Subject: Pick-and-place robot for our inspection benches

We make small flat parts and still carry samples to the gauge by hand. We want a benchtop Cartesian pick-and-place robot, complete with its base, that lifts one part at a time from a box and sets it down at a gauge. We will run the stations ourselves and do our own repairs. We need about 100 a year.

Parts are 5 to 20 mm across, up to 3 mm thick and 8 g at most. They lie in nine hinged clear boxes, each opening flat to 50 x 104 mm. The robot must reach all nine and the gauge. We ask for a field of at least 450 mm sideways by 350 mm front to back, 700 mm/s both ways, and placing within 0.2 mm of the taught spot. It may press on a part with 2 N at most.

At the gauge, a stylus with a 4 mm shank touches the part. We set it by hand, 5 mm either way in three directions. The part's seat needs the same in two directions, and tilt. Next to it we want M3 holes for our own tooling and a soft rest for samples. The operator reaches in from the right, so that side stays open.

The bench gives 1,100 mm width, 950 mm depth and 450 mm height, with a start and emergency stop box beside that. It takes M6 screws from above. The station may weigh 75 kg. The cabinet below has two 200 V servo drives for 300 W of motor together, 24 V DC, a safety relay and filtered air at 5 bar.

The room is dry. Dropped parts must not get into the drives. Our fitters must be able to grease the drives on the bench, without taking an axis apart.

We know you as gauge makers who work in plate and bar. You have no moulding or press shop, and one fitter builds each station.

The designer's answer:

**What the field and the 8 g part ask for**

The nine open boxes form a block of about 160 x 330 mm. The gauge has to stand to their right, since the operator works from there. I plan 500 mm of travel sideways and 400 mm front to back.

The part hangs on suction, so it limits the acceleration. An ejector gives 48 kPa, and the nozzle's mouth is 2.6 mm wide: 5.3 mm² x 0.048 N/mm² = 0.25 N, three times the part's weight. With friction taken as 0.3, the part starts to slide at 0.3 x (0.25 - 0.08) / 0.008 = 6.4 m/s². I work with 6 m/s², both axes together.

**An arm with a free right end**

A gantry would need a second guide and a post on the right, just where the hand goes in, and that guide would have to be set parallel to the first. A moving table would carry the gauge, its stylus and the instrument's leads back and forth. I choose a cantilever: one module runs front to back on the left, and a second lies on its side on a riser and reaches right.

Reach costs stiffness, so I check the droop. The head and its slider weigh about 2 kg and travel up to 407 mm past the riser. Counting only the arm's 8 mm floor, 90 mm high, I = 8 x 90³/12 = 486,000 mm⁴, and the droop is 20 x 407³ / (3 x 69,000 x 486,000) = 0.013 mm. The guides below matter more. Arm and head roll the lower slider with about 6.5 x 9.81 x 0.27 + 2 x 9.81 x 0.6 = 29 N m. Two rails 76 mm apart take this as 380 N a side, shared by two blocks rated at 7.8 kN. A single rail would take it across its own 15 mm width, with five times the force.

The arm's own rail carries only the head, about 90 mm in front of it: 2 x 9.81 x 0.09 = 1.8 N m, or 120 N across 15 mm, so one size 15 rail with two flanged blocks will do.

**Screws, not belts**

At 0.8 m/s the lower axis holds about 7 J, including its screw and rotor. That equals 22 kg, and 6 m/s² takes 132 N. A 200 W servo gives 0.64 N m. On a 32 mm belt pulley that is 40 N, so a belt would need a reducer. On a ball screw of 16 mm lead it is 0.64 x 2π x 0.9 / 0.016 = 226 N. The arm holds about 1.6 J, which equals 5 kg and takes 30 N. A 100 W servo on a 12 x 20 screw gives 90 N.

The leads follow from the speed. 800 mm/s needs 3,000 rpm on the lower axis, which is its motor's rated speed, and 2,400 rpm on the arm. A 10 mm lead would need 4,800 rpm.

Each screw has a preloaded angular contact pair at the motor end. The far bearing floats in its seat, so the screw can grow with heat. Housing and end block stand in a channel milled in the same set-up as the rail shoulders, and are tightened against one wall of it. That lines up the screw without shims.

At full speed, peak thrust stops the lower axis in 7 J / 675 N = 10.4 mm and the arm in 1.6 / 268 = 6 mm. The limit sensors leave 13 and 8 mm before the urethane buffers. Sensor and drive thus have 3 and 2.5 ms to react, which is to be checked; slower ones need less speed near the ends.

**Air for the third axis**

The cabinet has two servo drives and both are taken, so up and down is a 16 x 30 mm air cylinder. A preloaded 8 mm ball spline guides its foot plate and keeps it from turning. With a plain rod in a ball bush, the piston rod 28 mm beside it would have to do that, and its play would move the tip by 0.03 x 59/28 = 0.06 mm to either side. A shock absorber takes the last 3 mm of the way down: 100 N x 3 mm = 0.3 J, against its 0.5 J. It stands 49 mm from the cylinder, so the spline's nut takes up to 100 N x 49 mm = 4.9 N m, against its 5.9 N m. That is close, and how long the preload lasts is to be tested.

The cylinder pushes far harder than a part may feel, so the nozzle slides in a bronze bush against a light spring. Its rate is 70,000 x 0.35⁴ / (8 x 6.65³ x 3) = 0.15 N/mm. It is fitted 5 mm short, which gives 0.74 N, and 1.3 N after its 4 mm of give. The nozzle's own weight adds about 0.2 N. The stem has 0.01 mm of play in its bush; 0.04 mm would move the tip by 0.04/17 x 38.5 = 0.09 mm to either side.

**One working height**

Box floors and gauge seat both lie 123.5 mm above the bench, and the lowered tip would reach 123. One fixed stroke therefore serves both places, for parts up to 3.5 mm thick. The boxes lie in 1 mm deep nests in a phenolic table on four legs.

The riser has to pass the left edge of that table. Its foot ends 29 mm short of it, and its side slants outward above the boxes to support the arm further out.

**The gauge**

Five bought hand stages give 6 mm each way: three under the stylus, two under the seat. A bought tilt platform carries an acetal disc. The disc is pressed in, so suction cannot lift it. Foot plates are screwed to slot nuts in a fixture plate, so the stacks can be moved.

**How the pieces are made**

Module bodies, long covers, sliders and motor covers are aluminium extrusions, sawn and then milled or drilled. The sliders wrap round the long covers, and that closed tunnel comes free with the profile. The riser, the blocks and the head's plates are milled from 6061 plate and bar, and the nozzle's bush, stem and tip are turned; the stem is then ground to suit its bush. Trays, cable brackets, motor end plates, the arm's roof and the button box are laser-cut sheet. The eight profiles need dies, which an outside extruder makes; nothing needs a mould or a press tool. For 100 stations a year each motor cover takes only 11 m of profile, so his smallest lot has to be asked.

The base plate is 840 x 820 x 18 mm of aluminium and weighs 33 kg. At 25 mm thick it would weigh 46 kg and use up the mass allowance.

**Lines to a moving arm**

Nine lines go through a 75 mm wide drag chain to the arm, and four through a 45 mm one to the head. Valve and ejector sit in the riser's hollow back, so only two air tubes come up from the bench. Combs tie each line singly at both ends of the lower chain and at the fixed end of the upper one; a saddle holds the bundle at the head. The cabinet's cables plug in at the rear, and its earth lead is bolted on there.

**Building and greasing**

Each module is built alone: rails, housing, blocks and slider, screw, end block, motor. The ball nut is tightened only after the end block is in, through that block and with the slider run up to it, so that it takes the bearings' line. Then come riser, arm, head, chains and gauge. One fitter can do this, with a hoist for the 33 kg plate, and undo it for repairs, since screws and nuts hold the drives.

For greasing, the fitter takes off one end cap and reaches the ball nut through a hole in the end block. The rail blocks have long-term lubrication.

**Check against the brief**

- Field: met in travel, 500 x 400 mm, but missed as one clear area, since the stylus stack stands inside it and closes a zone to the head. A 60 mm cylinder on an arm 30 mm higher must lift parts over it, which takes 23 + 3 = 26 mm; at 432 mm it still fits. The nozzle covers all nine boxes and the gauge's centre, which lies 9 mm inside the end of travel.
- Speed: met, 800 mm/s on both axes. With a root of about 10 mm, the arm's screw may turn at 15.1 x 10⁷ x 10 / 660² = 3,470 rpm before it whips.
- Placing within 0.2 mm: to be tested. The stem's play can move the tip by 0.01/17 x 38.5 = 0.023 mm to either side, so a part can land 2 x 0.023 = 0.05 mm from the taught spot. A plain guide rod and a stem with 0.04 mm of play would make that 2 x (0.09 + 0.06) = 0.30 mm. What the play of the ball nuts and the screws' growth add is to be tested; 0.15 mm is left for both, and 10 K lengthen 0.5 m of screw by 0.06 mm.
- 8 g part: not shown. 6 m/s² is only 6% below sliding, and the friction is a guess: it must be measured on your parts before the acceleration is set. The jerk at the start of the lift is to be tested. An emergency stop from full speed brakes harder and may shift the heaviest part, so the controller must have it taken off before the robot runs on.
- 3 mm thickness: 3.5 mm as drawn. Whether table, boxes and arm keep their heights within the spare 0.5 mm has to be worked out, or the table shimmed.
- 2 N on the part: 1.5 N by spring and weight. The pull of the 6 mm vacuum tube, the friction of the closely fitted stem and the landing are to be tested. The nozzle meets a 3 mm part 3.5 mm before the end, so a longer shock absorber must brake sooner.
- Stylus and seat: met in travel, 6 mm each way, with tilt, though as the stack stands the stylus reaches the seat's centre only at the end of that travel. Not met while the robot sets a part down. For a 3 mm part the seat may then stand at most 0.5 mm above its working height, or the nozzle runs out of give and the cylinder's 100 N lands on the part. For a 20 mm part the stylus must first be wound fully back by hand, which leaves 1 mm between them. Both seat stages must lie level, under a post of fixed height, and a slanted air slide in the stylus's holder must lift it back off the part, so that its stack can be set to mid-travel and grows no taller. Whether tilting raises the seat's centre by less than 0.5 mm is to be checked. The holder's 4.1 mm bore takes the shank. M3 holes and a soft rest are there.
- Open right side: met. But a hand there can meet the arm, with up to 675 N behind it: a light curtain on that side must stop all three drives, with fixed guards on the others. Its distance has to be worked out from the stopping time, and may cost bench width. The model that follows doesn't have the changes that this list still calls for, and must not be released without them.
- Bench space: met, 976 x 862 x 402 mm, or 432 mm high with the higher arm, with 88 mm left behind for plugs.
- M6 from above: met, with ten holes in the base plate and two in the button box's base, 6.6 mm wide, which are reached with its cover off.
- Mass: met, about 62 kg.
- Drives: met, 200 W and 100 W.
- Start and emergency stop: met, in their own box, with the stop's two contacts wired to the safety relay.
- Dropped parts: missed in part. The nozzle hangs below the arm and cannot drop a part into it. The arm's top has a 7 mm slot that would let in a 5 mm part from a hand, so a sheet roof covers it and reaches 13 mm past it; only a part that bounces up under the roof's edge could still enter. The lower cover leaves 2 mm open from above along each side and 9 mm from the side, so a thin part on edge, or one that bounces, can enter. Brush strips must close these lower gaps; the slider leaves them as little as 1 mm, so their fit and drag are to be tested.
- Greasing: met for the ball nuts, through a 6.5 mm hole. It doesn't reach the rail blocks; how long their lubrication lasts is a question for their maker.

The main weak spot is the stylus stack. It stands up to 23 mm above the raised tip, inside the field, and nothing mechanical keeps the head away. The controller holds a forbidden zone round it, in jogging too, and the fitter teaches the zone again whenever the stack is moved. On the higher arm it closes only to the lowered nozzle. The nozzle tip is sealed with thread lock, so a new tip has to be sealed again.

design.py (build123d, millimetres) builds the pieces and their assembly, and ends with product, the parts list, where each made piece names the folder of its shop programs. Part 1 of 4:

FILE: design.py
"""Benchtop cantilever Cartesian pick-and-place robot, with its base plate, tray table, gauging fixture and button box.

Axis X is the base module (it runs along y), axis Y is the arm (along x), axis Z is the air cylinder on the head.
"""
import math
from functools import cache
from types import SimpleNamespace

from build123d import *


# ---------------------------------------------------------------- fasteners
PITCH = {2: 0.4, 3: 0.5, 4: 0.7, 5: 0.8, 6: 1.0}  # ISO 261 coarse
CLEARANCE = {2: 2.4, 3: 3.4, 4: 4.5, 5: 5.5, 6: 6.6}  # ISO 273 medium
COUNTERBORE = {3: 6.5, 4: 8, 5: 9.5, 6: 11}
CAP_HEAD = {2: 3.8, 3: 5.5, 4: 7, 5: 8.5, 6: 10}  # ISO 4762
KEY = {2: 1.5, 3: 2.5, 4: 3, 5: 4, 6: 5}
NUT_FLATS = {3: 5.5, 4: 7, 5: 8, 6: 10, 10: 14, 12: 15, 16: 19}  # ISO 4032; M10 is a cylinder's nose nut, M12 and M16 are panel nuts
COUNTERSINK = 2.24  # ISO 10642 head, in diameters
DOWEL_D, DOWEL_PRESS, DOWEL_SLIP = 5, 4.98, 5.02  # ISO 2338 m6, and the reamers for its two ends
DOWEL_SLOT = 7  # the second of two dowels goes into a slot this long
LEAD_IN = 0.5

# ---------------------------------------------------------------- base plate
PLATE_LEFT, PLATE_W, PLATE_D, PLATE_T = -61, 840, 820, 18
PLATE_CORNER, PLATE_EDGE = 8, 1.5
BENCH_HOLES = [(0, 50)] + [(PLATE_LEFT + PLATE_W - 13, 50 + 160 * k) for k in range(5)]
REAR_BENCH_HOLES = [(100, 560), (100, 730), (260, 800), (430, 800)]  # clear of the X module, so that a key reaches them
PLATE_EARTHS = [(-30, 0), (20, 0), (70, 0), (150, 180)]  # x and turn of the rear edge's lugs for the arm, the lower tray, the X socket plate and the cabinet
LUG_T, LUG_L, LUG_WASHER_T = 0.8, 18, 0.6
SPARE_HOLES = [(x, y) for x in (180, 198) for y in (120, 450)] + [(715, 345), (743, 345)]

# ---------------------------------------------------------------- linear modules
# A module's own frame: x along the screw, from the body's motor end; y across; z up from the mounting face.
RAIL_W, RAIL_H, RAIL_PITCH, RAIL_SINK = 15, 12.5, 60, 5.3  # low size 15 profile rail
BLOCK_TOP, BLOCK_GAP, BLOCK_W, BLOCK_L, BLOCK_HOLES = 24, 4.5, 34, 57, 26
HOUSING_TOP, SHOULDER_T, WINDOW_SILL, BEARING_PROUD = 66, 4, 2, 0.5
SPIGOT_L, SPIGOT_PLAY = 3, 0.04
NUT_FLOAT = 0.5  # the ball nut centres itself on its screw before its flange is tightened
DATUM_W, DATUM_H, DATUM_WAY = 3, 2, 8  # the milled shoulder that each rail lies against, and the groove that passes over it
CHANNEL_PLAY, FOOT_LEAD_IN = 0.08, 1  # housing and end block are tightened against one wall of a channel that is milled with the rails' shoulders
RETAINER_EDGE, RETAINER_T = 5, 3
LIP_HALF, LIP_T, LIP_PAST = 14, 4.5, 4  # the Y housing reaches over the slider to its cover screws
GREASE_HOLE = 6.5
SPACER_L, SPACER_PLAY, MOTOR_PLATE_T = 6, 0.1, 16
WIRE_WAY_W, WIRE_WAY_H, LEAD_D = 14, 2.5, 3.5  # three sheathed sensor leads side by side
GROOVE_W, GROOVE_DEPTH, LEAD_CLAMP_REACH = 12, 2, 10  # the leads lie clamped in a groove of the floor
SLEEVE_WALL, SLEEVE_PORT_R, END_PLATE_T = 2, 5, 4
# From 800 mm/s, peak thrust stops X (7 J) in 10.5 and Y (1.6 J) in 6: less than what lies between limit sensor and buffers.
LIMIT_AFTER = 1  # a limit sensor trips so far past the end of the stroke
SENSOR_HOLES, SENSOR_EAR, SENSOR_W, HOME_AFTER = 16, 2, 11, 50
FLAG_T, FLAG_FROM, FLAG_L, FLAG_H, FLAG_FOOT, FLAG_NOTCH = 1, 3, 8, 39.5, 10.5, 26
FLAG_TAIL, FLAG_TAIL_H = 16, 5.5  # keeps a limit sensor covered until the buffers are flat
FLAG_SCREW_Y, FLAG_SCREW_Z, FLAG_LIFT = 7, (29.5, 36), 7
BOARD_W, BOARD_H, BOARD_T, BOARD_LIFT, BOARD_Z = 50, 44, 1.6, 5, 40
BOARD_HOLES, BOARD_PLUGS = [(x, y) for x in (-21, 21) for y in (-18, 18)], (-10, 0, 10)

XM = SimpleNamespace(
    name="X", length=659, half=60, height=71, sleeve=106, stroke=400, drawn=308, slider=120, slider_half=61, slider_top=82,
    floor=5, seat=14, rails=(-38, 38), rail_from=66, rail_length=570, block_screw=4, block_across=26, block_seat=45,
    axis=37, screw_d=16, lead=16, thread=582, journal=12, journal_l=31, drive_d=10, drive_l=15, far_journal=10,
    nut_d=32, nut_l=28, flange_d=53, flange_t=10, flange_flats=38, nut_circle=42, nut_turn=90,
    bearing=(12, 28, 8), far_bearing=(10, 26, 8), spacer_d=16, shoulder_d=24, lock_nut=(19, 8), retainer=(38, 38),  # 7001 and 6000
    housing=63, end_block=16, channel=30, chamber=36, window=(4, 40, 28), feet=(22, 50), foot_y=(-20, 20),
    overtravel=14, buffer=(10, 16), buffer_at=(24.5, 58), motor_turn=180, outlets=[(12, -20), (-12, -60)],
    motor=60, motor_l=70, motor_flange=6, pilot=50, motor_circle=70, motor_screw=4, shaft=(14, 30), coupling=(32, -2, 30), clamp_screw=3,
    sensor_y=23.5, sensor_z=5, wire_y=9, lead_clamps=range(130, 551, 140),
    cover_screws=(55, 651), cover_screw_y=18, cover_screw=10, crown=45, shoulder=52,
    ports=[(54.5, 5.5), (42, 65.5)], sleeve_screws=(22, 39),
    motor_plate=[(46, 8.5), (57.75, 16), (57.75, 45), (28, 68)])
YM = SimpleNamespace(  # the arm's cover screws go into the screw's two bearing blocks, which leave the slider a stroke of 500
    name="Y", length=736, half=45, height=70, sleeve=113, stroke=500, drawn=564, slider=116, slider_half=47, slider_top=78,
    floor=8, seat=8, rails=(0,), rail_from=68, rail_length=650, block_screw=5, block_across=41, block_seat=41,
    axis=46, screw_d=12, lead=20, thread=660, journal=8, journal_l=27, drive_d=6, drive_l=21, far_journal=8,
    nut_d=24, nut_l=30, flange_d=44, flange_t=8, flange_flats=28, nut_circle=34, nut_turn=0,
    bearing=(8, 22, 7), far_bearing=(8, 22, 7), spacer_d=12, shoulder_d=18, lock_nut=(14, 6.5), retainer=(38, 28),  # 708 and 608
    housing=64, end_block=14, channel=28.5, chamber=23, window=(4, 44, 16), feet=(22, 52), foot_y=(-8, 20),
    overtravel=9, buffer=(8, 12), buffer_at=(24, 35), motor_turn=90, outlets=[(0, -23), (0, -62)],
    motor=40, motor_l=72, motor_flange=5, pilot=30, motor_circle=46, motor_screw=3, shaft=(8, 25), coupling=(19, -1, 26), clamp_screw=2,
    sensor_y=-34, sensor_z=14, wire_y=-21.5, lead_clamps=range(110, 631, 130),
    cover_screws=(77, 727), cover_screw_y=10, cover_screw=8, crown=24, shoulder=52,
    ports=[(39.5, 5.5), (39.5, 49.5)], sleeve_screws=(19, 31),
    motor_plate=[(30, 12.5), (42.75, 14), (42.75, 36), (19, 67.5)])
for module in (XM, YM):  # where the slider's centre meets the buffers, and where the limit, home and limit sensors stand
    module.first = module.housing + module.buffer[1] + module.slider / 2
    module.last = module.first + module.stroke + 2 * module.overtravel
    braking = module.overtravel - LIMIT_AFTER
    near_limit = module.first + braking + module.slider / 2 - FLAG_TAIL
    module.sensors = (near_limit, near_limit + HOME_AFTER, module.last - braking + module.slider / 2 + FLAG_L)
    module.housing_half = module.channel - CHANNEL_PLAY / 2
    module.inward = -math.copysign(1, module.sensor_y)

# Right halves of the sections, from the bottom centre round to the top centre.
X_BODY = [(57, 0), (60, 3), (60, 7), (58, 7), (58, 9), (60, 9), (60, 13), (59.2, 13), (59.2, 14.5), (60, 14.5), (60, 19), (58.8, 19), (58.8, 21), (60, 21),
          (60, 52), (56, 56), (55, 56), (55, 52.5), (56.5, 51), (56.5, 14), (55, 12), (55, 5), (46, 5), (46, XM.seat), (XM.channel, XM.seat), (XM.channel, XM.floor)]
Y_BODY = [(43, 0), (45, 2), (45, 48), (37, 56), (35.8, 53.7), (42.5, 47), (42.5, YM.sensor_z), (YM.channel, YM.sensor_z), (YM.channel, YM.floor)]
X_SLIDER = [(14, 14), (20, 21), (20, 38), (55.5, 38), (55.5, 45), (45, 45), (45, 58), (61, 58), (61, 82)]
X_TUNNEL, X_TUNNEL_R = [(40, 62), (42, 64), (54.5, 64), (54.5, 74)], 4
X_SLIDER_HOLES = [(-30, 77), (30, 77)]
Y_SLIDER = [(27, YM.seat + BLOCK_TOP), (32, 36), (32, 57), (47, 57), (47, 78)]
Y_TUNNEL = [(LIP_HALF + 2, HOUSING_TOP - LIP_T - 1), (LIP_HALF + 3.5, 62), (37.5, 62), (37.5, 66), (25.5, 71.5)]
X_REGISTER = [(21, 35), (21, 38), (20, 38), (20, 34)]  # on one side only: the slider's edge for the blocks of the master rail
Y_REGISTER = [(26, 29), (26, 36), (32, 36), (29, 29)]
Y_COVER = [(14, HOUSING_TOP), (16, 68), (24.5, 68), (35.5, 63), (36, 63), (36, 65), (25, 70), (15.8, 70), (15, 69.5), (14.2, 70)]
Y_CAP = [(43, 0), (45, 2), (45, 48), (36, 57), (36, 65), (25, 70)]
Y_ROOF = [(45, 3), (45, 46), (48.5, 49.5), (48.5, 76), (49.5, 76), (49.5, 49.086), (46, 45.586), (46, 3)]  # a jogged sheet over the arm's upper slot
Y_ROOF_T, Y_ROOF_R, Y_ROOF_SCREWS = 1, 1, [(x, 8) for x in (40, 220, 380, 540, 690)]
X_COVER_HALF, X_COVER_FLAT, X_COVER_EDGE, X_COVER_T, X_COVER_PAD = 53, 25, 67, 2, 9
X_COVER_PORT, X_COVER_PORT_R, X_COVER_LINE = (33.5, 66), 3, 0.6
X_CAP_SCREWS, X_CAP_CORNER = [(53.5, 22.5), (26, 8)], 3
X_BLOCK = [(XM.housing_half, XM.floor), (XM.housing_half, 18.5), (56.2, 18.5), (56.2, 50), (24, HOUSING_TOP)]
FAR_SEAT_GAP, FAR_SEAT_FLOAT = 2.5, 1  # room before and behind the far bearing, which floats in its H7 seat
Y_CAP_T, Y_CAP_EDGE, Y_CAP_SCREW = 14, 2, (36, 8)
X_MOUNTS = [(x, y) for x in (90, 150, 430, 570) for y in (-22, 22)]
X_DOWELS = [(120, -10), (540, -10)]
X_SOCKETS = [(-38, 25), (-38, 49), (44, 20)]  # power, encoder, sensors
X_EARTH = (42, 50)
Y_GROMMETS, GROMMET_HOLE = (-39, -53.5, -24.5), 11  # power, encoder and sensors, in a slot that lets the motor cover slide off them
SOCKET_HOLE, BULKHEAD_HOLE = 16.2, 12.2  # M16 and M12 panel threads

X_REAR = 738  # the X body's motor end
ARM_LEFT, ARM_Z = -44, 247  # the Y body's motor end, and the arm's centre line
SLIDER_Y = X_REAR - XM.drawn
HEAD_X, HEAD_Y = ARM_LEFT + YM.drawn, SLIDER_Y - YM.slider_top

# ---------------------------------------------------------------- adapter and riser (origin: on the adapter, under the riser's front face)
ADAPTER_T = 10
RISER_Z = PLATE_T + XM.slider_top + ADAPTER_T
ADAPTER_SCREWS = [(x, -42) for x in (-36, 36)]
RISER_SCREWS = [(x, y) for x in (-36, 36) for y in (26, 52)]
RISER_DOWELS = [(-22, 31), (22, 31)]
RISER_LEFT, RISER_FOOT, RISER_RIGHT, RISER_H, RISER_D, RISER_SLANT = -61, 124, 192, 180, 60, 30
RISER_SHOULDER, RISER_BLEND, RISER_FACET = 88, 12, 9
RISER_FACE, RISER_WALL, RISER_CORNER = 14, 8, 11
RISER_HOLES = [(-30 + 28 * k, z) for z in (14, 75) for k in range(6)]
Y_MOUNTS = [(x - ARM_LEFT, y) for x in (-30, 30, 90, 140) for y in (-35, 35)]
Y_DOWELS = [(x - ARM_LEFT, -35) for x in (0, 120)]
VALVE_HOLES, EJECTOR_HOLES = RISER_HOLES[8:10], RISER_HOLES[3:5]
VALVE_T, RISER_EARTH = 15, (0, 38)

# ---------------------------------------------------------------- drag chains (origin: the fixed pin; x toward the bend)
LINK_PITCH, LINK_H, LINK_SIDE, LINK_LOBE, LINK_BAR, LINK_SWING = 34, 36, 6, 12, (16, 3), 43
CHAIN_R, PIN_D, PIN_HEAD = 47, 8, 15
END_LINK_L, END_LINK_FLOOR, END_LINK_HOLE = 48, 3, 38
SHEET_T, SHEET_R = 2, 2  # trays
BRACKET_T, BRACKET_R = 3, 4
TIE_BACK = 59  # from a chain's fixed pin to the ties that relieve its lines
COMB_T, SADDLE_STUDS = 2, 16
STUD_HOLE = 4  # for an M4 self-clinching stud
TUBE_D = 6
LINE_D = dict(motor=6.5, encoder=6, sensors=LEAD_D, valve=4, ejector=4, switches=4, earth=3, valve_air=TUBE_D, ejector_air=TUBE_D, down=TUBE_D, up=TUBE_D, vacuum=TUBE_D)
LOWER = SimpleNamespace(name="Lower", width=75, links=14, resting=1, moving=-60, studs=24, at=(-147.5, 410, 20), turn=-90, fixed_on="frame", carried_by="arm",
                        lanes=dict(ejector=-28, motor=-21, encoder=-13, sensors=-6, valve=0, switches=6, valve_air=13, ejector_air=21, earth=28))
UPPER = SimpleNamespace(name="Upper", width=45, links=23, resting=9, moving=457, studs=9, at=(99, 475, 290), turn=0, fixed_on="arm", carried_by="head",
                        lanes=dict(down=-12, vacuum=-4, up=4, switches=11))
LOWER_TRAY_LEFT, LOWER_TRAY_Y, LOWER_TRAY_H = -197, (90, 806), 17
LOWER_TRAY_SCREWS, LOWER_TRAY_SCREW_Z = (150, 460, 770), 11
PANEL_X, PANEL_Y, PANEL_H = (-190, -76), 820, 78
PANEL_PLACES = [(-172 + 26 * k, z) for z in (20, 47) for k in range(4)]
PANEL_SOCKETS = PANEL_PLACES[:6]  # Y power, Y encoder, Y sensors, cylinder switches, ejector, Z valve
PANEL_BULKHEADS, PANEL_EARTH = PANEL_PLACES[6:], (-86, 68)
LOWER_BRACKET_Z = LOWER.at[2] + 2 * CHAIN_R - LINK_H / 2
LOWER_BRACKET_LEFT, LOWER_BRACKET_Y, LOWER_BRACKET_EAR = -188, (446, 548), (490, 146)
LOWER_BRACKET_SCREWS = [(y, 138) for y in (456, 480)]
UPPER_TRAY_Z = UPPER.at[2] - LINK_H / 2
UPPER_TRAY_X, UPPER_TRAY_REAR, UPPER_TRAY_H = (29, 688), 507, 17
UPPER_TRAY_SCREWS = [(x - ARM_LEFT, 35) for x in (205, 360, 515, 670)]
HEAD_BRACKET_Z = UPPER.at[2] + 2 * CHAIN_R - LINK_H / 2
HEAD_BRACKET_W, HEAD_BRACKET_DROP, HEAD_BRACKET_REAR, HEAD_BRACKET_TAB = 50, 86, 500, (24, 50)
HEAD_BRACKET_SCREWS = [(-15, 41), (15, 41)]
HEAD_TIE_X, HEAD_TIE_LIFT, WRAP_D = HEAD_X - 38, 11, 17
HEAD_TIE_STUDS = [(HEAD_TIE_X, UPPER.at[1] + side * SADDLE_STUDS) for side in (-1, 1)]

# ---------------------------------------------------------------- head (x from the Y slider's centre, heights from the bench)
BACK_W, BACK_H, BACK_T, BACK_CORNER = 98, 102, 8, 5
BACK_SCREWS = [(x, y) for x in (-43, 43) for y in (-42, 42)] + [(-31, -42), (-10, -42)]
BACK_Y = HEAD_Y - BACK_T
TOOL_OUT = 26  # from the back plate to the line of nozzle, cylinder, rod and stop
TOOL_Y = BACK_Y - TOOL_OUT
NOZZLE_X, CYLINDER_X, ROD_X, STOP_X = -55, -24, 4, 25
HEAD_T = 8  # shelf, foot plate, stop arm and stop block
SHELF_Z, SHELF_W, SHELF_D, SHELF_SCREWS = 209, 96, 43, (-36, -10, 32)
FOOT_Z, FOOT_X, FOOT_D = 184, (-63, 10), 18
STOP_ARM_Z, STOP_ARM_X, STOP_ARM_D = 306, (-4, 31), 14
STOP_BLOCK_Z, STOP_BLOCK_W, STOP_BLOCK_D, STOP_BLOCK_SCREWS = 247, 17, 34, (-4.5, 4.5)
Z_STROKE = 30  # the cylinder's whole stroke: its own covers take its force, in line
PISTON = (72, 84)  # as raised, above the nose's shoulder
ABSORBER_Z, ABSORBER_L, ABSORBER_PITCH, ABSORBER_ROD, ABSORBER_CAP = 226, 39, 0.75, (2, 7), (4.8, 7)  # M6 x 0.75
ABSORBER_STROKE, ABSORBER_GUIDE = 5, 10  # the stop arm pushes it in by 3, so it never bottoms
CYLINDER_D, CYLINDER_L, CYLINDER_NOSE, CYLINDER_PORTS, PORT_FLAT = 18, 103, 10, (9, 94), 8  # nose M10 x 1, ports M5
NOSE_NUT_H, NOSE_NUT_ROOM = 4, 21  # the nut lies in a recess that takes a socket spanner
ROD_D, ROD_TOP, ROD_NUT_H = 8, 25, 5.2
RELIEF = {4: (3, 1.5), 6: (4.6, 2), 8: (6.8, 2)}  # thread: diameter and width of its relief
SPLINE_D, SPLINE_L, SPLINE_BELOW, SPLINE_FLANGE, SPLINE_SINK = 16, 27, 8.5, (32, 5), 3.3  # the ball spline's nut; its short end sits in the shelf
SPLINE_SCREWS = [(x, y) for x in (-8.5, 8.5) for y in (-8.5, 8.5)]  # on a circle of 24
NOZZLE_TIP_Z, NOZZLE_GIVE = 153, 4
TIP_D, TIP_END, TIP_CONE, TIP_L, TIP_NECK, TIP_THREAD = 8, 3.4, 10, 22, (5.8, 4), 7.5
TIP_MOUTH = 2.6
STEM_D, STEM_PLAY, STEM_HEAD, STEM_THREAD, STEM_PORT, STEM_WAY, AIR_WAY = 5, 0.01, (8, 8), 6, 5, 2.5, 1.5
GUIDE_THREAD, GUIDE_L, GUIDE_FLANGE, GUIDE_NECK, GUIDE_TOP = 8, 9, (11, 3), 7, 8  # M8 x 1
GUIDE_FLATS = 10
SPRING_D, SPRING_WIRE, SPRING_FITTED, SPRING_FREE, SPRING_COILS = 7, 0.35, 8, 13, 3

# ---------------------------------------------------------------- tray table
TABLE_AT, TABLE_W, TABLE_D, TABLE_T, TABLE_CORNER = (248, 285), 190, 350, 15, 4
LEG_D, LEG_L, LEG_STUD, LEG_INSET = 12, 90, 12, 7.5
LEGS = [(sx * (TABLE_W / 2 - LEG_INSET), sy * (TABLE_D / 2 - LEG_INSET)) for sx in (-1, 1) for sy in (-1, 1)]
TRAY_W, TRAY_L, TRAY_H, TRAY_SINK, TRAY_WALL = 50, 104, 6, 1, 1.5
WORK_Z = PLATE_T + LEG_L + TABLE_T - TRAY_SINK + TRAY_WALL  # the trays' floors and the sample disc are level, 0.5 above the lowered tip
TRAYS = [(54 * i, 111 * j) for j in (-1, 0, 1) for i in (-1, 0, 1)]

# ---------------------------------------------------------------- gauging fixture (origin: the plate's front left corner)
FIXTURE_AT, FIXTURE_W, FIXTURE_D, FIXTURE_T, FIXTURE_REBATE = (356, 83), 326, 240, 17, (2, 5)
SLOT_W, NUT_WAY_W, NUT_WAY_H = 5.5, 10.5, 9
SLOTS = [(32, 17, 160), (68, 17, 160), (104, 17, 130), (148, 17, 90), (182, 17, 90), (222, 108, 220), (258, 17, 220), (294, 108, 220)]
FIXTURE_SCREWS = [(50, 200), (165, 200)]
FIXTURE_Z = PLATE_T + FIXTURE_T
CLAMP_AT, CLAMP_W, CLAMP_SLOT = (690, 122), 20, 8
CLAMP = [(-28, 17), (9, 17), (9, 0), (16, 0), (16, 20), (9, 37), (-8, 37), (-24, 29), (-28, 22)]
STAGE, STAGE_H, STAGE_TRAVEL, STAGE_BOLTS, STAGE_HOLES, STAGE_SEAT = 60, 18, 6, 22, 15, 4.8
STAGE_FOOT_T, STAGE_FOOT_D = 9, 64
KNOBS_OUT = (-6, 3)  # how far the two upright stages' adjusters are screwed out of their holders
LEFT_STACK, LEFT_FOOT_W = (54, 84), 60
LEFT_FOOT_HEEL, LEFT_FOOT_SCREWS = 18, [(-22, 42), (14, 42)]  # behind the stages, where a key reaches them
RIGHT_STACK, RIGHT_FOOT_W, RIGHT_FOOT_SCREWS = (258, 195), 84, [(-36, -18), (36, 18)]
GUSSET_T, GUSSET_HALF, GUSSET_H, GUSSET_RIB = 4, 33, 57, 14
GUSSET_TOE, GUSSET_PEAK, GUSSET_WINDOW = -24, 44, [(-6, 9), (25, 9), (25, 32.5)]
UPRIGHT_Z = GUSSET_H - STAGE / 2  # an upright stage's centre over its bracket's foot
PROBE_PLATE_W, PROBE_PLATE_T, PROBE_PLATE_Z, PROBE_JOG = 40, 7, (-6, 60), (14, 19, -18)
PROBE_SCREWS = [(y, -12) for y in (-6, 6)]
HOLDER_W, HOLDER = 20, [(17, -4), (23, -4), (23, 6), (56, 6), (56, 16), (17, 16)]
JOG_BINDING, BLOCK_BINDING = (11.5, -12), (10, 0)  # binding screws for the leads of the user's instrument
THUMB_X, THUMB_Z = 47, 11
# The stylus is parked with its ball 6 before the disc's centre and 6.5 over it, clear of the nozzle; depth and height stages bring it onto the part.
PROBE_D, PROBE_SEAT, PROBE_STEM, PROBE_BALL, PROBE_RISE, PROBE_DROP, PROBE_REACH, PROBE_TURN = 4, 8, 1.2, 2, 34, 6, 36, 77
PLATFORM_X, PLATFORM, PLATFORM_H = -79, 48, 12
PLATFORM_SCREWS, PLATFORM_ROW = (-12, 12), 15
DISC_D, DISC_T, DISC_SPIGOT = 40, 5, (10, 5)
PLATFORM_SEAT = WORK_Z - DISC_T - PLATFORM_H - (FIXTURE_Z + STAGE_FOOT_T + STAGE_H + UPRIGHT_Z)
SAMPLE_ARM_T, ARM_UNDER = 8, PLATFORM_SEAT - 8
SAMPLE_ARM = [(30, -25), (30, 39), (-31, 39), (-31, 24), (-46, 24), (-46, PLATFORM_SEAT), (-97, PLATFORM_SEAT), (-97, ARM_UNDER), (-52, ARM_UNDER), (-31, -12), (-31, -25)]
ARM_THREADS, ARM_PIN_HOLES, ARM_PIN_D = [(-26, 1), (-26, 25), (-14, 35)], [(-28, z) for z in (-9, 7, 19, 35)], 1.5
TOOLING_AT, TOOLING_W, TOOLING_H, TOOLING_T = (17, 12), 35, 63, 10
TOOLING_HOLES = [(-12, 10), (12, 10), (0, 1), (-12, -12)]
TOOLING_GROOVE = (3, -14, 26, 19)  # centre, length and slant of the groove for a test fibre
TOOLING_GROOVE_W, TOOLING_GROOVE_DEPTH = 3.5, 2
TOOLING_SCREWS = [(0, 23), (5, -24)]
PAD_AT, PAD_W, PAD_H, PAD_T, PAD_TOE = (-12, 7), 14, 54, 9, (8, 15)
PAD_SCREWS = [(0, 20), (0, -8)]

# ---------------------------------------------------------------- button box
BOX_AT, BOX_W, BOX_D, BOX_H, BOX_T, BOX_BASE_T = (953, 338), 200, 80, 44, 1, 3
BOX_POSTS = [(x, y) for x in (-88, -35, 55, 88) for y in (-28, 28)]
START_AT, STOP_AT, BUTTON_HOLE = (-54, 6), (-10, 8), 16.2
BOX_SOCKET = (20, 22)
BOX_FIXINGS = [(-75, 0), (75, 0)]  # for two M6 screws into the bench

LEFT, RIGHT, FRONT, REAR, UP, DOWN = (-1, 0, 0), (1, 0, 0), (0, -1, 0), (0, 1, 0), (0, 0, 1), (0, 0, -1)
ABOVE, BELOW = (Align.CENTER, Align.CENTER, Align.MIN), (Align.CENTER, Align.CENTER, Align.MAX)


# ================================================================ features
def facing(way, points):
    """Places at the points whose z looks that way, out of the face."""
    return [Plane(origin=p, z_dir=way, x_dir=(0, 1, 0) if way[0] else (1, 0, 0)).location for p in points]


def both(half):
    """A section or hole pattern from its right half."""
    return list(half) + [(-y, z) for y, z in reversed(half)]


def square(side):
    return [(a * side / 2, b * side / 2) for a in (-1, 1) for b in (-1, 1)]


def outline(points):
    """A face within the corners, whichever way round they run."""
    area = sum(a[0] * b[1] - b[0] * a[1] for a, b in zip(points, points[1:] + points[:1]))
    return Face(Wire.make_polygon(points if area > 0 else points[::-1]))


def block(x, y, z, mode=Mode.ADD):
    with Locations((min(x), min(y), min(z))):
        Box(abs(x[1] - x[0]), abs(y[1] - y[0]), abs(z[1] - z[0]), align=Align.MIN, mode=mode)


def rod(d, start, end, mode=Mode.ADD):
    with Locations((0, 0, min(start, end))):
        Cylinder(d / 2, abs(end - start), align=ABOVE, mode=mode)


def hexagon(flats, start, end, mode=Mode.ADD):
    corners = [(flats / math.sqrt(3) * math.cos(k * math.pi / 3), flats / math.sqrt(3) * math.sin(k * math.pi / 3)) for k in range(6)]
    extrude(Pos(0, 0, start) * outline(corners), end - start, mode=mode)


def bore(d, depth, lead_in=0.0):
    rod(d, -depth, 0, Mode.SUBTRACT)
    if lead_in:
        Cone(d / 2, d / 2 + lead_in, lead_in, align=BELOW, mode=Mode.SUBTRACT)


def tapped(m, depth):
    """A blind thread; the tap drill goes two pitches deeper."""
    bore(m, depth)
    bore(m - PITCH[m], depth + 2 * PITCH[m])


def counterbored(m, seat, depth):
    bore(CLEARANCE[m], depth)
    bore(COUNTERBORE[m], seat)


def countersunk(m, depth):
    bore(CLEARANCE[m], depth, (COUNTERSINK * m - CLEARANCE[m]) / 2)


def dowel_seats(way, points, depth):
    """A reamed hole for the first dowel, and for the second a slot that points at it."""
    with Locations(facing(way, points[:1])):
        bore(DOWEL_SLIP, depth, LEAD_IN)
    face = Plane(origin=points[1], x_dir=Vector(points[1]) - Vector(points[0]), z_dir=way)
    run = (DOWEL_SLOT - DOWEL_SLIP) / 2
    with Locations(face.location):
        block((-run, run), (-DOWEL_SLIP / 2, DOWEL_SLIP / 2), (-depth, 0), Mode.SUBTRACT)
        with Locations((-run, 0), (run, 0)):
            bore(DOWEL_SLIP, depth)


def corners_at(sketch, points):
    return [v for v in sketch.vertices() if any(math.dist((v.X, v.Y), p) < 0.01 for p in points)]


def channel(y0, y1, height, t, r):
    """Section of a sheet bent up at y0 and y1 (outside sizes), its underside on 0."""
    with BuildSketch() as section:
        with Locations(((y0 + y1) / 2, height)):
            RectangleRounded(y1 - y0, 2 * height, r + t)
            RectangleRounded(y1 - y0 - 2 * t, 2 * (height - t), r, mode=Mode.SUBTRACT)
            Rectangle(y1 - y0, height, align=(Align.CENTER, Align.MIN), mode=Mode.SUBTRACT)
    return section.sketch


def turned(profile):
    """Revolves (radius, z) corners about z."""
    revolve(Plane.XZ * outline(profile), Axis.Z)


def flutes(d, start, end, count, width=0.5):
    """Straight grooves round a knob or a scale."""
    with Locations((0, 0, start)), PolarLocations(d / 2, count):
        Box(width, width, end - start, rotation=(0, 0, 45), align=ABOVE, mode=Mode.SUBTRACT)


def motor_holes(m):
    return [(y, m.axis + z) for y, z in square(m.motor_circle / math.sqrt(2))]


def nut_holes(m):
    turns = [math.radians(a + m.nut_turn) for a in (30, 150, 210, 330)]
    return [(m.nut_circle / 2 * math.cos(a), m.axis + m.nut_circle / 2 * math.sin(a)) for a in turns]


def rail_holes(m):
    count = int((m.rail_length - 20) // RAIL_PITCH) + 1
    return [m.rail_length / 2 + RAIL_PITCH * (k - (count - 1) / 2) for k in range(count)]


def block_centres(m):
    return [(side * (m.slider - BLOCK_L - 1) / 2, y) for y in m.rails for side in (-1, 1)]


def block_holes(m):
    return [(x + a * BLOCK_HOLES / 2, y + b * m.block_across / 2) for x, y in block_centres(m) for a in (-1, 1) for b in (-1, 1)]


def datums(m):
    return [y + math.copysign((RAIL_W + DATUM_W) / 2, y) for y in m.rails]


def housing_feet(m):
    return [(x, y) for x in m.feet for y in m.foot_y]


def end_block_feet(m):
    return [(m.length - m.end_block / 2, y) for y in m.foot_y]


def retainer_holes(m):
    return [(a * (m.retainer[0] / 2 - RETAINER_EDGE), b * (m.retainer[1] / 2 - RETAINER_EDGE)) for a in (-1, 1) for b in (-1, 1)]


def lead_clamp_holes(m):
    return [(x, m.wire_y + m.inward * LEAD_CLAMP_REACH) for x in m.lead_clamps]


def sensor_holes(m):
    return [(x + side * SENSOR_HOLES / 2, m.sensor_y) for x in m.sensors for side in (-1, 1)]


def flag_holes(m):
    return [(m.sensor_y + FLAG_SCREW_Y, m.sensor_z + FLAG_LIFT + z) for z in FLAG_SCREW_Z]


def cover_holes(m):
    return [(x, side * m.cover_screw_y) for x in m.cover_screws for side in (-1, 1)]


def sleeve_outline(m):
    return both([(m.half - 2, 0), (m.half, 2), (m.half, m.shoulder), (m.crown, m.height)])


def chain_frame(chain):
    return Pos(*chain.at) * Rot(0, 0, chain.turn)


def chain_studs(chain, pin):
    """Where the two studs of the end link at that pin stand, seen from above."""
    places = [(chain_frame(chain) * Pos(pin - END_LINK_HOLE, side * chain.studs, 0)).position for side in (-1, 1)]
    return [(p.X, p.Y) for p in places]


# ================================================================ base plate
def make_base_plate():
    threads = [(y, X_REAR - x) for x, y in X_MOUNTS] + [(TABLE_AT[0] + x, TABLE_AT[1] + y) for x, y in LEGS]
    threads += [(FIXTURE_AT[0] + x, FIXTURE_AT[1] + y) for x, y in FIXTURE_SCREWS] + [CLAMP_AT] + SPARE_HOLES
    with BuildPart() as plate:
        with BuildSketch():
            with Locations((PLATE_LEFT, 0)):
                RectangleRounded(PLATE_W, PLATE_D, PLATE_CORNER, align=Align.MIN)
        extrude(amount=PLATE_T)
        chamfer(plate.edges().group_by(Axis.Z)[-1], PLATE_EDGE)
        with Locations((0, 0, PLATE_T)):
            with Locations(BENCH_HOLES + REAR_BENCH_HOLES):
                counterbored(6, 7, PLATE_T)
            with Locations(threads):
                bore(6, PLATE_T)
            with Locations([(y, X_REAR - x) for x, y in X_DOWELS]):
                bore(DOWEL_PRESS, PLATE_T, LEAD_IN)
        with Locations(facing(LEFT, [(PLATE_LEFT, y, LOWER_TRAY_SCREW_Z) for y in LOWER_TRAY_SCREWS])):
            tapped(4, 8)
        with Locations(facing(REAR, [(x, PLATE_D, PLATE_T / 2) for x, _ in PLATE_EARTHS])):
            tapped(5, 11)
    return plate.part


# ================================================================ linear modules
def body_section(m):
    with BuildSketch() as section:
        add(outline(both(X_BODY if m is XM else Y_BODY)))
        with Locations([(y, m.floor) for y in datums(m)]):
            Rectangle(DATUM_W, m.seat + DATUM_H - m.floor, align=(Align.CENTER, Align.MIN))
        with Locations((m.wire_y, m.floor)):
            Rectangle(GROOVE_W, GROOVE_DEPTH, align=(Align.CENTER, Align.MAX), mode=Mode.SUBTRACT)
    return section.sketch


def body_holes(m):
    with Locations([(m.rail_from + x, y, m.seat) for x in rail_holes(m) for y in m.rails]):
        bore(4, m.seat)
    with Locations([(x, y, m.sensor_z) for x, y in sensor_holes(m) + lead_clamp_holes(m)]):
        bore(3, m.sensor_z)
    with Locations(facing(DOWN, [(x, y, 0) for x, y in housing_feet(m) + end_block_feet(m)])):
        countersunk(5, m.floor)


def make_x_body():
    section = body_section(XM)
    with BuildPart() as body:
        extrude(Plane.YZ * section, XM.length)
        body_holes(XM)
        with Locations([(x, y, XM.floor) for x, y in X_MOUNTS]):
            bore(CLEARANCE[6], XM.floor)
        dowel_seats(DOWN, [(x, y, 0) for x, y in X_DOWELS], XM.floor)
    return body.part


def make_y_body():
    section = body_section(YM)
    with BuildPart() as body:
        extrude(Plane.YZ * section, YM.length)
        body_holes(YM)
        with Locations(facing(DOWN, [(x, y, 0) for x, y in sensor_holes(YM)])):  # tapped from the back, where the lips aren't in the way
            bore(CLEARANCE[3], YM.sensor_z / 2)
        with Locations((0, 0, YM.sensor_z)):
            with Locations(Y_MOUNTS):
                bore(6, YM.sensor_z)
            with Locations(UPPER_TRAY_SCREWS):
                bore(4, YM.sensor_z)
        dowel_seats(DOWN, [(x, y, 0) for x, y in Y_DOWELS], YM.sensor_z)
        with Locations(facing(REAR, [(x, YM.half, z) for x, z in Y_ROOF_SCREWS])):
            tapped(3, 6)
        with Locations(facing(RIGHT, [(YM.length, y, z) for y, z in both([Y_CAP_SCREW])])):
            tapped(4, 9)
    return body.part


def x_crown(drop):
    """The X cover's crowned top, so far under its outer skin, closed down to the mounting face."""
    with BuildSketch() as crown:
        with BuildLine():
            Polyline((X_COVER_HALF, X_COVER_EDGE - drop), (X_COVER_HALF, 0), (0, 0), (0, XM.height - drop), (X_COVER_FLAT, XM.height - drop))
            TangentArc((X_COVER_FLAT, XM.height - drop), (X_COVER_HALF, X_COVER_EDGE - drop), tangent=(1, 0))
        make_face()
        mirror(about=Plane.YZ)
    return crown.sketch


def x_cover_section():
    outside, inside = x_crown(0), x_crown(X_COVER_T)
    with BuildSketch() as section:
        add(outside)
        add(inside, mode=Mode.SUBTRACT)
        with Locations(both([(XM.cover_screw_y, HOUSING_TOP)])):
            Rectangle(X_COVER_PAD, XM.height - HOUSING_TOP - 1, align=(Align.CENTER, Align.MIN))
        with Locations(both([X_COVER_PORT])):
            Circle(X_COVER_PORT_R)
            Rectangle(2 * X_COVER_PORT_R, X_COVER_PORT_R + 0.5, align=(Align.CENTER, Align.MIN))
        with Locations(both([(X_COVER_FLAT, XM.height)])):  # a fine vee along each edge of the flat
            Rectangle(X_COVER_LINE, X_COVER_LINE, rotation=45, mode=Mode.SUBTRACT)
    return section.sketch


def make_x_cover():
    section = x_cover_section()
    with BuildPart() as cover:
        extrude(Plane.YZ * section, XM.length, dir=RIGHT)
        with Locations([(x, y, XM.height) for x, y in cover_holes(XM)]):
            countersunk(3, XM.height - HOUSING_TOP)
        with Locations(facing(RIGHT, [(XM.length, y, z) for y, z in both([X_COVER_PORT])])):
            tapped(3, 7)
    return cover.part


def make_y_cover():
    with BuildPart() as cover:
        extrude(Plane.YZ * outline(both(Y_COVER)), YM.length)
        with Locations([(x, y, YM.height) for x, y in cover_holes(YM)]):
            countersunk(3, YM.height - HOUSING_TOP)
    return cover.part


def make_y_roof():
    """Keeps dropped parts out of the arm's upper slot; the slider runs under it."""
    with BuildSketch() as section:
        add(outline(Y_ROOF))
        fillet(corners_at(section, [Y_ROOF[2], Y_ROOF[6]]), Y_ROOF_R)
        fillet(corners_at(section, [Y_ROOF[1], Y_ROOF[5]]), Y_ROOF_R + Y_ROOF_T)
    with BuildPart() as roof:
        extrude(Plane.YZ * section.sketch, YM.length, dir=RIGHT)
        with Locations(facing(REAR, [(x, YM.half + Y_ROOF_T, z) for x, z in Y_ROOF_SCREWS])):
            bore(CLEARANCE[3], Y_ROOF_T)
    return roof.part


def slider_section(m):
    """The slider wraps round the long cover, which runs through its tunnel."""
    outside, tunnel, register = (X_SLIDER, X_TUNNEL, X_REGISTER) if m is XM else (Y_SLIDER, Y_TUNNEL, Y_REGISTER)
    with BuildSketch() as section:
        add(outline(both(outside)))
        add(outline(register))
        add(outline(both(tunnel)), mode=Mode.SUBTRACT)
        if m is XM:
            fillet(corners_at(section, both(tunnel[-1:])), X_TUNNEL_R)
        with Locations((0, m.axis)):
            Circle(m.nut_d / 2 - 2, mode=Mode.SUBTRACT)
    return section.sketch


def slider_holes(m):
    end = m.slider / 2
    with Locations([(x, y, m.slider_top) for x, y in block_holes(m)]):  # the key goes in through the bridge
        counterbored(m.block_screw, m.slider_top - m.block_seat, m.slider_top - m.seat - BLOCK_TOP)
    with Locations(facing(RIGHT, [(end, 0, m.axis)])):
        bore(m.nut_d + NUT_FLOAT, m.nut_l + 1, LEAD_IN)
    with Locations(facing(RIGHT, [(end, y, z) for y, z in nut_holes(m)])):
        tapped(4, 9.2)
    with Locations(facing(RIGHT, [(end, y, z) for y, z in flag_holes(m)])):
        tapped(3, 6)


def make_x_slider():
    section, bridge = slider_section(XM), XM.slider_top - X_TUNNEL[-1][1]
    with BuildPart() as slider:
        extrude(Plane.YZ * section, XM.slider / 2, both=True)
        slider_holes(XM)
        with Locations([(-y, x, XM.slider_top) for x, y in ADAPTER_SCREWS + RISER_SCREWS]):
            bore(6, bridge)
        dowel_seats(UP, [(-y, x, XM.slider_top) for x, y in RISER_DOWELS], bridge)
        with Locations(facing(REAR, [(x, XM.slider_half, z) for x, z in X_SLIDER_HOLES])):
            tapped(3, 6)
    return slider.part


def make_y_slider():
    section = slider_section(YM)
    with BuildPart() as slider:
        extrude(Plane.YZ * section, YM.slider / 2, both=True)
        slider_holes(YM)
        with Locations([(x, y, YM.slider_top) for x, y in BACK_SCREWS]):
            tapped(4, 10)
    return slider.part


def channel_section(m):
    """Section of a block that stands in the body's channel; on Y it straddles the rail's shoulder."""
    with BuildSketch() as section:
        with Locations((0, m.floor)):
            Rectangle(2 * m.housing_half, HOUSING_TOP - m.floor, align=(Align.CENTER, Align.MIN))
        chamfer(section.vertices(), FOOT_LEAD_IN)
        if m is YM:
            with Locations((datums(m)[0], m.floor)):
                Rectangle(DATUM_WAY, WIRE_WAY_H, align=(Align.CENTER, Align.MIN), mode=Mode.SUBTRACT)
    return section.sketch


def bearing_housing(m):
    """Holds the fixed bearing pair and the coupling; its spigot centres the motor plate."""
    face, (start, end, width) = m.housing, m.window
    seat, section = 2 * m.bearing[2] - BEARING_PROUD, channel_section(m)
    with BuildPart() as housing:
        extrude(Plane.YZ * section, face)
        if m is YM:
            block((face, m.cover_screws[0] + LIP_PAST), (-LIP_HALF, LIP_HALF), (HOUSING_TOP - LIP_T, HOUSING_TOP))
        with Locations(facing(LEFT, [(-SPIGOT_L, 0, m.axis)])):
            rod(m.pilot - SPIGOT_PLAY, -SPIGOT_L, 0)
            chamfer(housing.edges().sort_by(Axis.X)[0], LEAD_IN)
            bore(m.chamber, SPIGOT_L + m.housing - seat - SHOULDER_T)
        with Locations(facing(RIGHT, [(face, 0, m.axis)])):
            bore(m.bearing[1], seat, LEAD_IN)
            bore(m.shoulder_d, seat + SHOULDER_T)
        with BuildSketch(Plane.XY.offset(m.axis + WINDOW_SILL)):  # window for the coupling's screw on the ball screw's side
            with Locations(((start + end) / 2, 0)):
                RectangleRounded(end - start, width, 5.5)
        extrude(amount=HOUSING_TOP, mode=Mode.SUBTRACT)
        block((0, face), (m.wire_y - WIRE_WAY_W / 2, m.wire_y + WIRE_WAY_W / 2), (m.floor, m.floor + WIRE_WAY_H), Mode.SUBTRACT)
        with Locations(facing(LEFT, [(0, y, z) for y, z in motor_holes(m)])):
            tapped(m.motor_screw, 10)
        with Locations(facing(RIGHT, [(face, y, m.axis + z) for y, z in retainer_holes(m)])):
            tapped(3, 6)
        with Locations(facing(RIGHT, [(face, y, z) for y, z in both([m.buffer_at])])):
            tapped(4, 8)
        with Locations(facing(DOWN, [(x, y, m.floor) for x, y in housing_feet(m)])):
            tapped(5, 17.5 - m.floor)
        with Locations([(x, y, HOUSING_TOP) for x, y in cover_holes(m)[:2]]):
            tapped(3, 7)
    return housing.part


def make_x_bearing_housing():
    return bearing_housing(XM)


def make_y_bearing_housing():
    return bearing_housing(YM)


def bearing_retainer(m):
    with BuildPart() as retainer:
        with BuildSketch():
            RectangleRounded(*m.retainer, 3)
            Circle(m.shoulder_d / 2, mode=Mode.SUBTRACT)
        extrude(amount=RETAINER_T)
        with Locations([(x, y, RETAINER_T) for x, y in retainer_holes(m)]):
            countersunk(3, RETAINER_T)
    return retainer.part


def make_x_bearing_retainer():
    return bearing_retainer(XM)


def make_y_bearing_retainer():
    return bearing_retainer(YM)


def bearing_spacer(m):
    with BuildPart() as spacer:
        rod(m.spacer_d, 0, SPACER_L)
        rod(m.journal + SPACER_PLAY, 0, SPACER_L, Mode.SUBTRACT)
    return spacer.part


def make_x_bearing_spacer():
    return bearing_spacer(XM)


def make_y_bearing_spacer():
    return bearing_spacer(YM)


def motor_plate(m):
    """Centres the motor on the housing and carries the motor cover; the sensor wires pass under it."""
    half = m.motor_plate[1][0]
    with BuildPart() as plate:
        extrude(outline(both(m.motor_plate)), MOTOR_PLATE_T)
        with Locations(facing(UP, [(0, m.axis, MOTOR_PLATE_T)]) + facing(DOWN, [(0, m.axis, 0)])):
            bore(m.pilot, MOTOR_PLATE_T / 2, LEAD_IN)
        with Locations([(x, y, MOTOR_PLATE_T) for x, y in motor_holes(m)]):
            bore(CLEARANCE[m.motor_screw], MOTOR_PLATE_T)
        for way in (LEFT, RIGHT):
            with Locations(facing(way, [(way[0] * half, y, MOTOR_PLATE_T / 2) for y in m.sleeve_screws])):
                tapped(3, 7)
    return plate.part


def make_x_motor_plate():
    return motor_plate(XM)


def make_y_motor_plate():
    return motor_plate(YM)


def sleeve_section(m):
    with BuildSketch() as section:
        add(outline(sleeve_outline(m)))
        offset(amount=-SLEEVE_WALL, kind=Kind.INTERSECTION, mode=Mode.SUBTRACT)
        with Locations(both(m.ports)):
            Circle(SLEEVE_PORT_R)
    return section.sketch


def motor_cover(m, grommets=()):
    section = sleeve_section(m)
    with BuildPart() as cover:
        extrude(Plane.YZ * section, m.sleeve, dir=LEFT)
        with Locations(facing(LEFT, [(-m.sleeve, y, z) for y, z in both(m.ports)])):
            tapped(3, 7)
        for way in (FRONT, REAR):
            with Locations(facing(way, [(-MOTOR_PLATE_T / 2, way[1] * m.half, z) for z in m.sleeve_screws])):
                bore(CLEARANCE[3], SLEEVE_WALL)
        if grommets:
            with BuildSketch():
                SlotCenterPoint((0, 0), (min(grommets), 0), GROMMET_HOLE)
            extrude(amount=SLEEVE_WALL, mode=Mode.SUBTRACT)
    return cover.part


def make_x_motor_cover():
    return motor_cover(XM)


def make_y_motor_cover():
    return motor_cover(YM, Y_GROMMETS)


def motor_end_plate(m, holes=()):
    """Closes the motor cover and carries the sensor board on its inner face, which is up here."""
    with BuildPart() as plate:
        extrude(outline(sleeve_outline(m)), END_PLATE_T)
        with Locations(facing(DOWN, [(x, y, 0) for x, y in both(m.ports)])):
            countersunk(3, END_PLATE_T)
        with Locations([(x, BOARD_Z + y, END_PLATE_T) for x, y in BOARD_HOLES]):
            bore(3, END_PLATE_T)
        for d, places in holes:
            with Locations([(x, y, END_PLATE_T) for x, y in places]):
                bore(d, END_PLATE_T)
    return plate.part


def make_x_socket_plate():
    return motor_end_plate(XM, [(SOCKET_HOLE, X_SOCKETS), (CLEARANCE[5], [X_EARTH])])


def make_y_motor_end_plate():
    return motor_end_plate(YM)


def end_block(m, section, cap_screws=()):
    """Carries the screw's far bearing and the long cover; key and grease gun reach the ball nut through it. Its face toward the slider lies on z = 0."""
    t = m.end_block
    with BuildPart() as end:
        extrude(section, t, dir=UP)
        chamfer(end.edges().group_by(Axis.Z)[0], LEAD_IN)
        with Locations(facing(DOWN, [(0, m.axis, 0)])):
            bore(m.far_bearing[1], FAR_SEAT_GAP + m.far_bearing[2] + FAR_SEAT_FLOAT, LEAD_IN)
            bore(m.far_bearing[1] - 4, t)
        with Locations([(x, y, t) for x, y in nut_holes(m)]):
            bore(COUNTERBORE[4], t)
        with Locations((0, m.axis, t)), PolarLocations(m.nut_circle / 2, 1, m.nut_turn):
            bore(GREASE_HOLE, t)
        with Locations(facing(DOWN, [(x, y, 0) for x, y in both([m.buffer_at])])):
            tapped(4, 8)
        for x, y in cap_screws:
            with Locations((x, y, t)):
                tapped(3, 7)
        with Locations(facing(FRONT, [(x, m.floor, t / 2) for x in m.foot_y])):
            tapped(5, 17.5 - m.floor)
        with Locations(facing(REAR, [(y, HOUSING_TOP, x - m.length + t) for x, y in cover_holes(m)[2:]])):
            tapped(3, m.cover_screw - (m.height - HOUSING_TOP) + 1)
    return end.part


def make_x_end_block():
    with BuildSketch() as section:
        add(outline(both(X_BLOCK)))
        fillet(corners_at(section, both([X_BLOCK[1]])), 4.2)
    return end_block(XM, section.sketch, both(X_CAP_SCREWS))


def make_y_end_block():
    return end_block(YM, channel_section(YM))


def make_x_end_cap():
    crown = x_crown(0)
    with BuildPart() as cap:
        with BuildSketch() as face:
            add(crown)
            add(outline(both([*X_BODY[:2], (XM.half, XM.shoulder), (XM.half - 5, XM.shoulder + 5)])))
            fillet(corners_at(face, both([*X_BODY[:2], (XM.half, XM.shoulder)])), X_CAP_CORNER)
        extrude(amount=END_PLATE_T, dir=UP)
        with Locations([(x, y, END_PLATE_T) for x, y in both([*X_CAP_SCREWS, X_COVER_PORT])]):
            countersunk(3, END_PLATE_T)
    return cap.part


def make_y_end_cap():
    """With it off, the ball nut can be greased and the long cover drawn out; the bearing stays in its block."""
    with BuildPart() as cap:
        with BuildSketch() as section:
            add(outline(both(Y_CAP)))
            fillet(corners_at(section, both([Y_CAP[3]])), 6.5)
        extrude(amount=Y_CAP_T)
        chamfer(cap.edges().group_by(Axis.Z)[-1], Y_CAP_EDGE)
        with Locations([(x, y, Y_CAP_T) for x, y in both([Y_CAP_SCREW])]):
            counterbored(4, 5, Y_CAP_T)
    return cap.part


def make_sensor_flag():
    section = channel(-FLAG_T / 2, 2 * FLAG_FOOT, FLAG_L, FLAG_T, FLAG_T)
    with BuildPart() as flag:
        extrude(Plane(origin=(0, 0, 0), x_dir=REAR, z_dir=DOWN) * section, FLAG_H, dir=UP)
        block((0, FLAG_L), (FLAG_FOOT, 2 * FLAG_FOOT), (0, FLAG_H), Mode.SUBTRACT)
        block((0, FLAG_FROM), (-FLAG_T, FLAG_FOOT), (0, FLAG_NOTCH), Mode.SUBTRACT)
        block((-FLAG_TAIL, FLAG_L), (-FLAG_T / 2, FLAG_T / 2), (0, FLAG_TAIL_H))
        with Locations(facing(RIGHT, [(FLAG_T, FLAG_SCREW_Y, z) for z in FLAG_SCREW_Z])):
            bore(CLEARANCE[3], FLAG_T)
    return flag.part


def make_sensor_board():
    with BuildPart() as board:
        with BuildSketch():
            Rectangle(BOARD_W, BOARD_H)
            with Locations(BOARD_HOLES):
                Circle(3.2 / 2, mode=Mode.SUBTRACT)
        extrude(amount=BOARD_T)
    return board.part


# ================================================================ riser, trays and brackets
def make_adapter_plate():
    with BuildPart() as plate:
        Box(2 * XM.slider_half, XM.slider, ADAPTER_T, align=BELOW)
        with Locations(ADAPTER_SCREWS):
            counterbored(6, 6.5, ADAPTER_T)
        with Locations(RISER_SCREWS):
            bore(CLEARANCE[6], ADAPTER_T)
        with Locations(RISER_DOWELS):
            bore(DOWEL_PRESS, ADAPTER_T, LEAD_IN)
    return plate.part

def make_riser():
    """An angle bracket, open at the back and the top: a face for the arm, a foot and two ribs."""
    slant, wall = math.radians(RISER_SLANT), RISER_WALL
    knee = (RISER_RIGHT - RISER_FOOT) / math.tan(slant)
    inner = [(RISER_LEFT + wall, wall), (RISER_FOOT - wall / math.cos(slant) + wall * math.tan(slant), wall), (RISER_RIGHT - wall, knee + wall * math.tan(slant / 2))]
    with BuildPart() as riser:
        with BuildSketch(Plane.XZ) as face:
            armpit = (RISER_FOOT + RISER_SHOULDER * math.tan(slant), RISER_SHOULDER)
            add(outline([(RISER_LEFT, 0), (RISER_FOOT, 0), armpit, (RISER_RIGHT, RISER_SHOULDER), (RISER_RIGHT, RISER_H), (RISER_LEFT, RISER_H)]))
            fillet(corners_at(face, [armpit]), RISER_BLEND)
        extrude(amount=-RISER_D)
        chamfer([e for e in riser.edges().group_by(Axis.Y)[0] if RISER_FOOT < e.center().X < RISER_RIGHT - 1], RISER_FACET)
        with BuildSketch(Plane.XZ.offset(-RISER_FACE)) as hollow:
            add(outline([*inner, (RISER_RIGHT - wall, RISER_H), (RISER_LEFT + wall, RISER_H)]))
            fillet(corners_at(hollow, inner), RISER_CORNER)
        extrude(amount=-RISER_D, mode=Mode.SUBTRACT)
        block((RISER_LEFT, RISER_RIGHT), (RISER_FACE, RISER_D), (UPPER_TRAY_Z - SHEET_T - RISER_Z - 0.5, RISER_H), Mode.SUBTRACT)
        with Locations(facing(FRONT, [(x, 0, z) for x, z in RISER_HOLES])):
            bore(4, RISER_FACE)
        for d, lead_in, places in ((CLEARANCE[6], 0, Y_MOUNTS), (DOWEL_PRESS, LEAD_IN, Y_DOWELS)):
            with Locations(facing(FRONT, [(ARM_LEFT + x, 0, ARM_Z - RISER_Z + z) for x, z in places])):
                bore(d, RISER_FACE, lead_in)
        for d, places in ((CLEARANCE[6], RISER_SCREWS), (5, [RISER_EARTH])):
            with Locations(facing(DOWN, [(x, y, 0) for x, y in places])):
                bore(d, wall)
        dowel_seats(DOWN, [(x, y, 0) for x, y in RISER_DOWELS], wall)
        with Locations(facing(LEFT, [(RISER_LEFT, y - SLIDER_Y, z - RISER_Z) for y, z in LOWER_BRACKET_SCREWS])):
            bore(4, wall)
    return riser.part


def make_lower_tray():
    """Lies on the bench beside the base plate; its upturned rear end is the socket panel."""
    trough = channel(LOWER_TRAY_LEFT, PLATE_LEFT, LOWER_TRAY_H, SHEET_T, SHEET_R)
    panel = channel(0, PANEL_Y, PANEL_H, SHEET_T, SHEET_R)
    with BuildPart() as tray:
        extrude(Plane.YZ.offset(PANEL_X[0]) * panel, PANEL_X[1] - PANEL_X[0])
        block(PANEL_X, (0, LOWER_TRAY_Y[1]), (0, PANEL_H), Mode.SUBTRACT)
        extrude(Plane.XZ.offset(-LOWER_TRAY_Y[1]) * trough, LOWER_TRAY_Y[1] - LOWER_TRAY_Y[0])
        with Locations(facing(RIGHT, [(PLATE_LEFT, y, LOWER_TRAY_SCREW_Z) for y in LOWER_TRAY_SCREWS])):  # the key goes in through the far flange
            bore(CLEARANCE[4] + 0.3, PLATE_LEFT - LOWER_TRAY_LEFT)
        for d, places in ((SOCKET_HOLE, PANEL_SOCKETS), (BULKHEAD_HOLE, PANEL_BULKHEADS), (CLEARANCE[5], [PANEL_EARTH])):
            with Locations(facing(REAR, [(x, PANEL_Y, z) for x, z in places])):
                bore(d, SHEET_T)
        with Locations([(x, y, SHEET_T) for x, y in chain_studs(LOWER, 0)]):
            bore(STUD_HOLE, SHEET_T)
    return tray.part


def make_lower_bracket():
    """Hangs on the riser's left rib and carries the lower chain's moving end. Its underside lies on z = 0."""
    under = LOWER_BRACKET_Z - BRACKET_T
    height = LOWER_BRACKET_EAR[1] - under
    section = channel(2 * LOWER_BRACKET_LEFT, RISER_LEFT, height, BRACKET_T, BRACKET_R)
    with BuildPart() as bracket:
        extrude(Plane.XZ.offset(-LOWER_BRACKET_Y[1]) * section, LOWER_BRACKET_Y[1] - LOWER_BRACKET_Y[0])
        block((2 * LOWER_BRACKET_LEFT, LOWER_BRACKET_LEFT), LOWER_BRACKET_Y, (0, height), Mode.SUBTRACT)
        block((RISER_LEFT - 3 * BRACKET_T, RISER_LEFT), (LOWER_BRACKET_EAR[0], LOWER_BRACKET_Y[1]), (0, height), Mode.SUBTRACT)
        with Locations(facing(RIGHT, [(RISER_LEFT, y, z - under) for y, z in LOWER_BRACKET_SCREWS])):
            bore(CLEARANCE[4], BRACKET_T)
        with Locations([(x, y, BRACKET_T) for x, y in chain_studs(LOWER, LOWER.moving)]):
            bore(STUD_HOLE, BRACKET_T)
    return bracket.part


def make_upper_tray():
    """Screwed to the arm's back, and notched round the riser's face. Its underside lies on z = 0."""
    under = UPPER_TRAY_Z - SHEET_T
    section = channel(SLIDER_Y, UPPER_TRAY_REAR, UPPER_TRAY_H + SHEET_T, SHEET_T, SHEET_R)
    with BuildPart() as tray:
        extrude(Plane.YZ.offset(UPPER_TRAY_X[0]) * section, UPPER_TRAY_X[1] - UPPER_TRAY_X[0])
        block((UPPER_TRAY_X[0], RISER_RIGHT + 4), (SLIDER_Y, SLIDER_Y + RISER_FACE + 2), (0, UPPER_TRAY_H + SHEET_T), Mode.SUBTRACT)
        with Locations(facing(FRONT, [(ARM_LEFT + x, SLIDER_Y, ARM_Z + z - under) for x, z in UPPER_TRAY_SCREWS])):  # the key goes in through the far flange
            bore(CLEARANCE[4] + 0.3, UPPER_TRAY_REAR - SLIDER_Y)
        with Locations([(x, y, SHEET_T) for x, y in chain_studs(UPPER, 0)]):
            bore(STUD_HOLE, SHEET_T)
    return tray.part
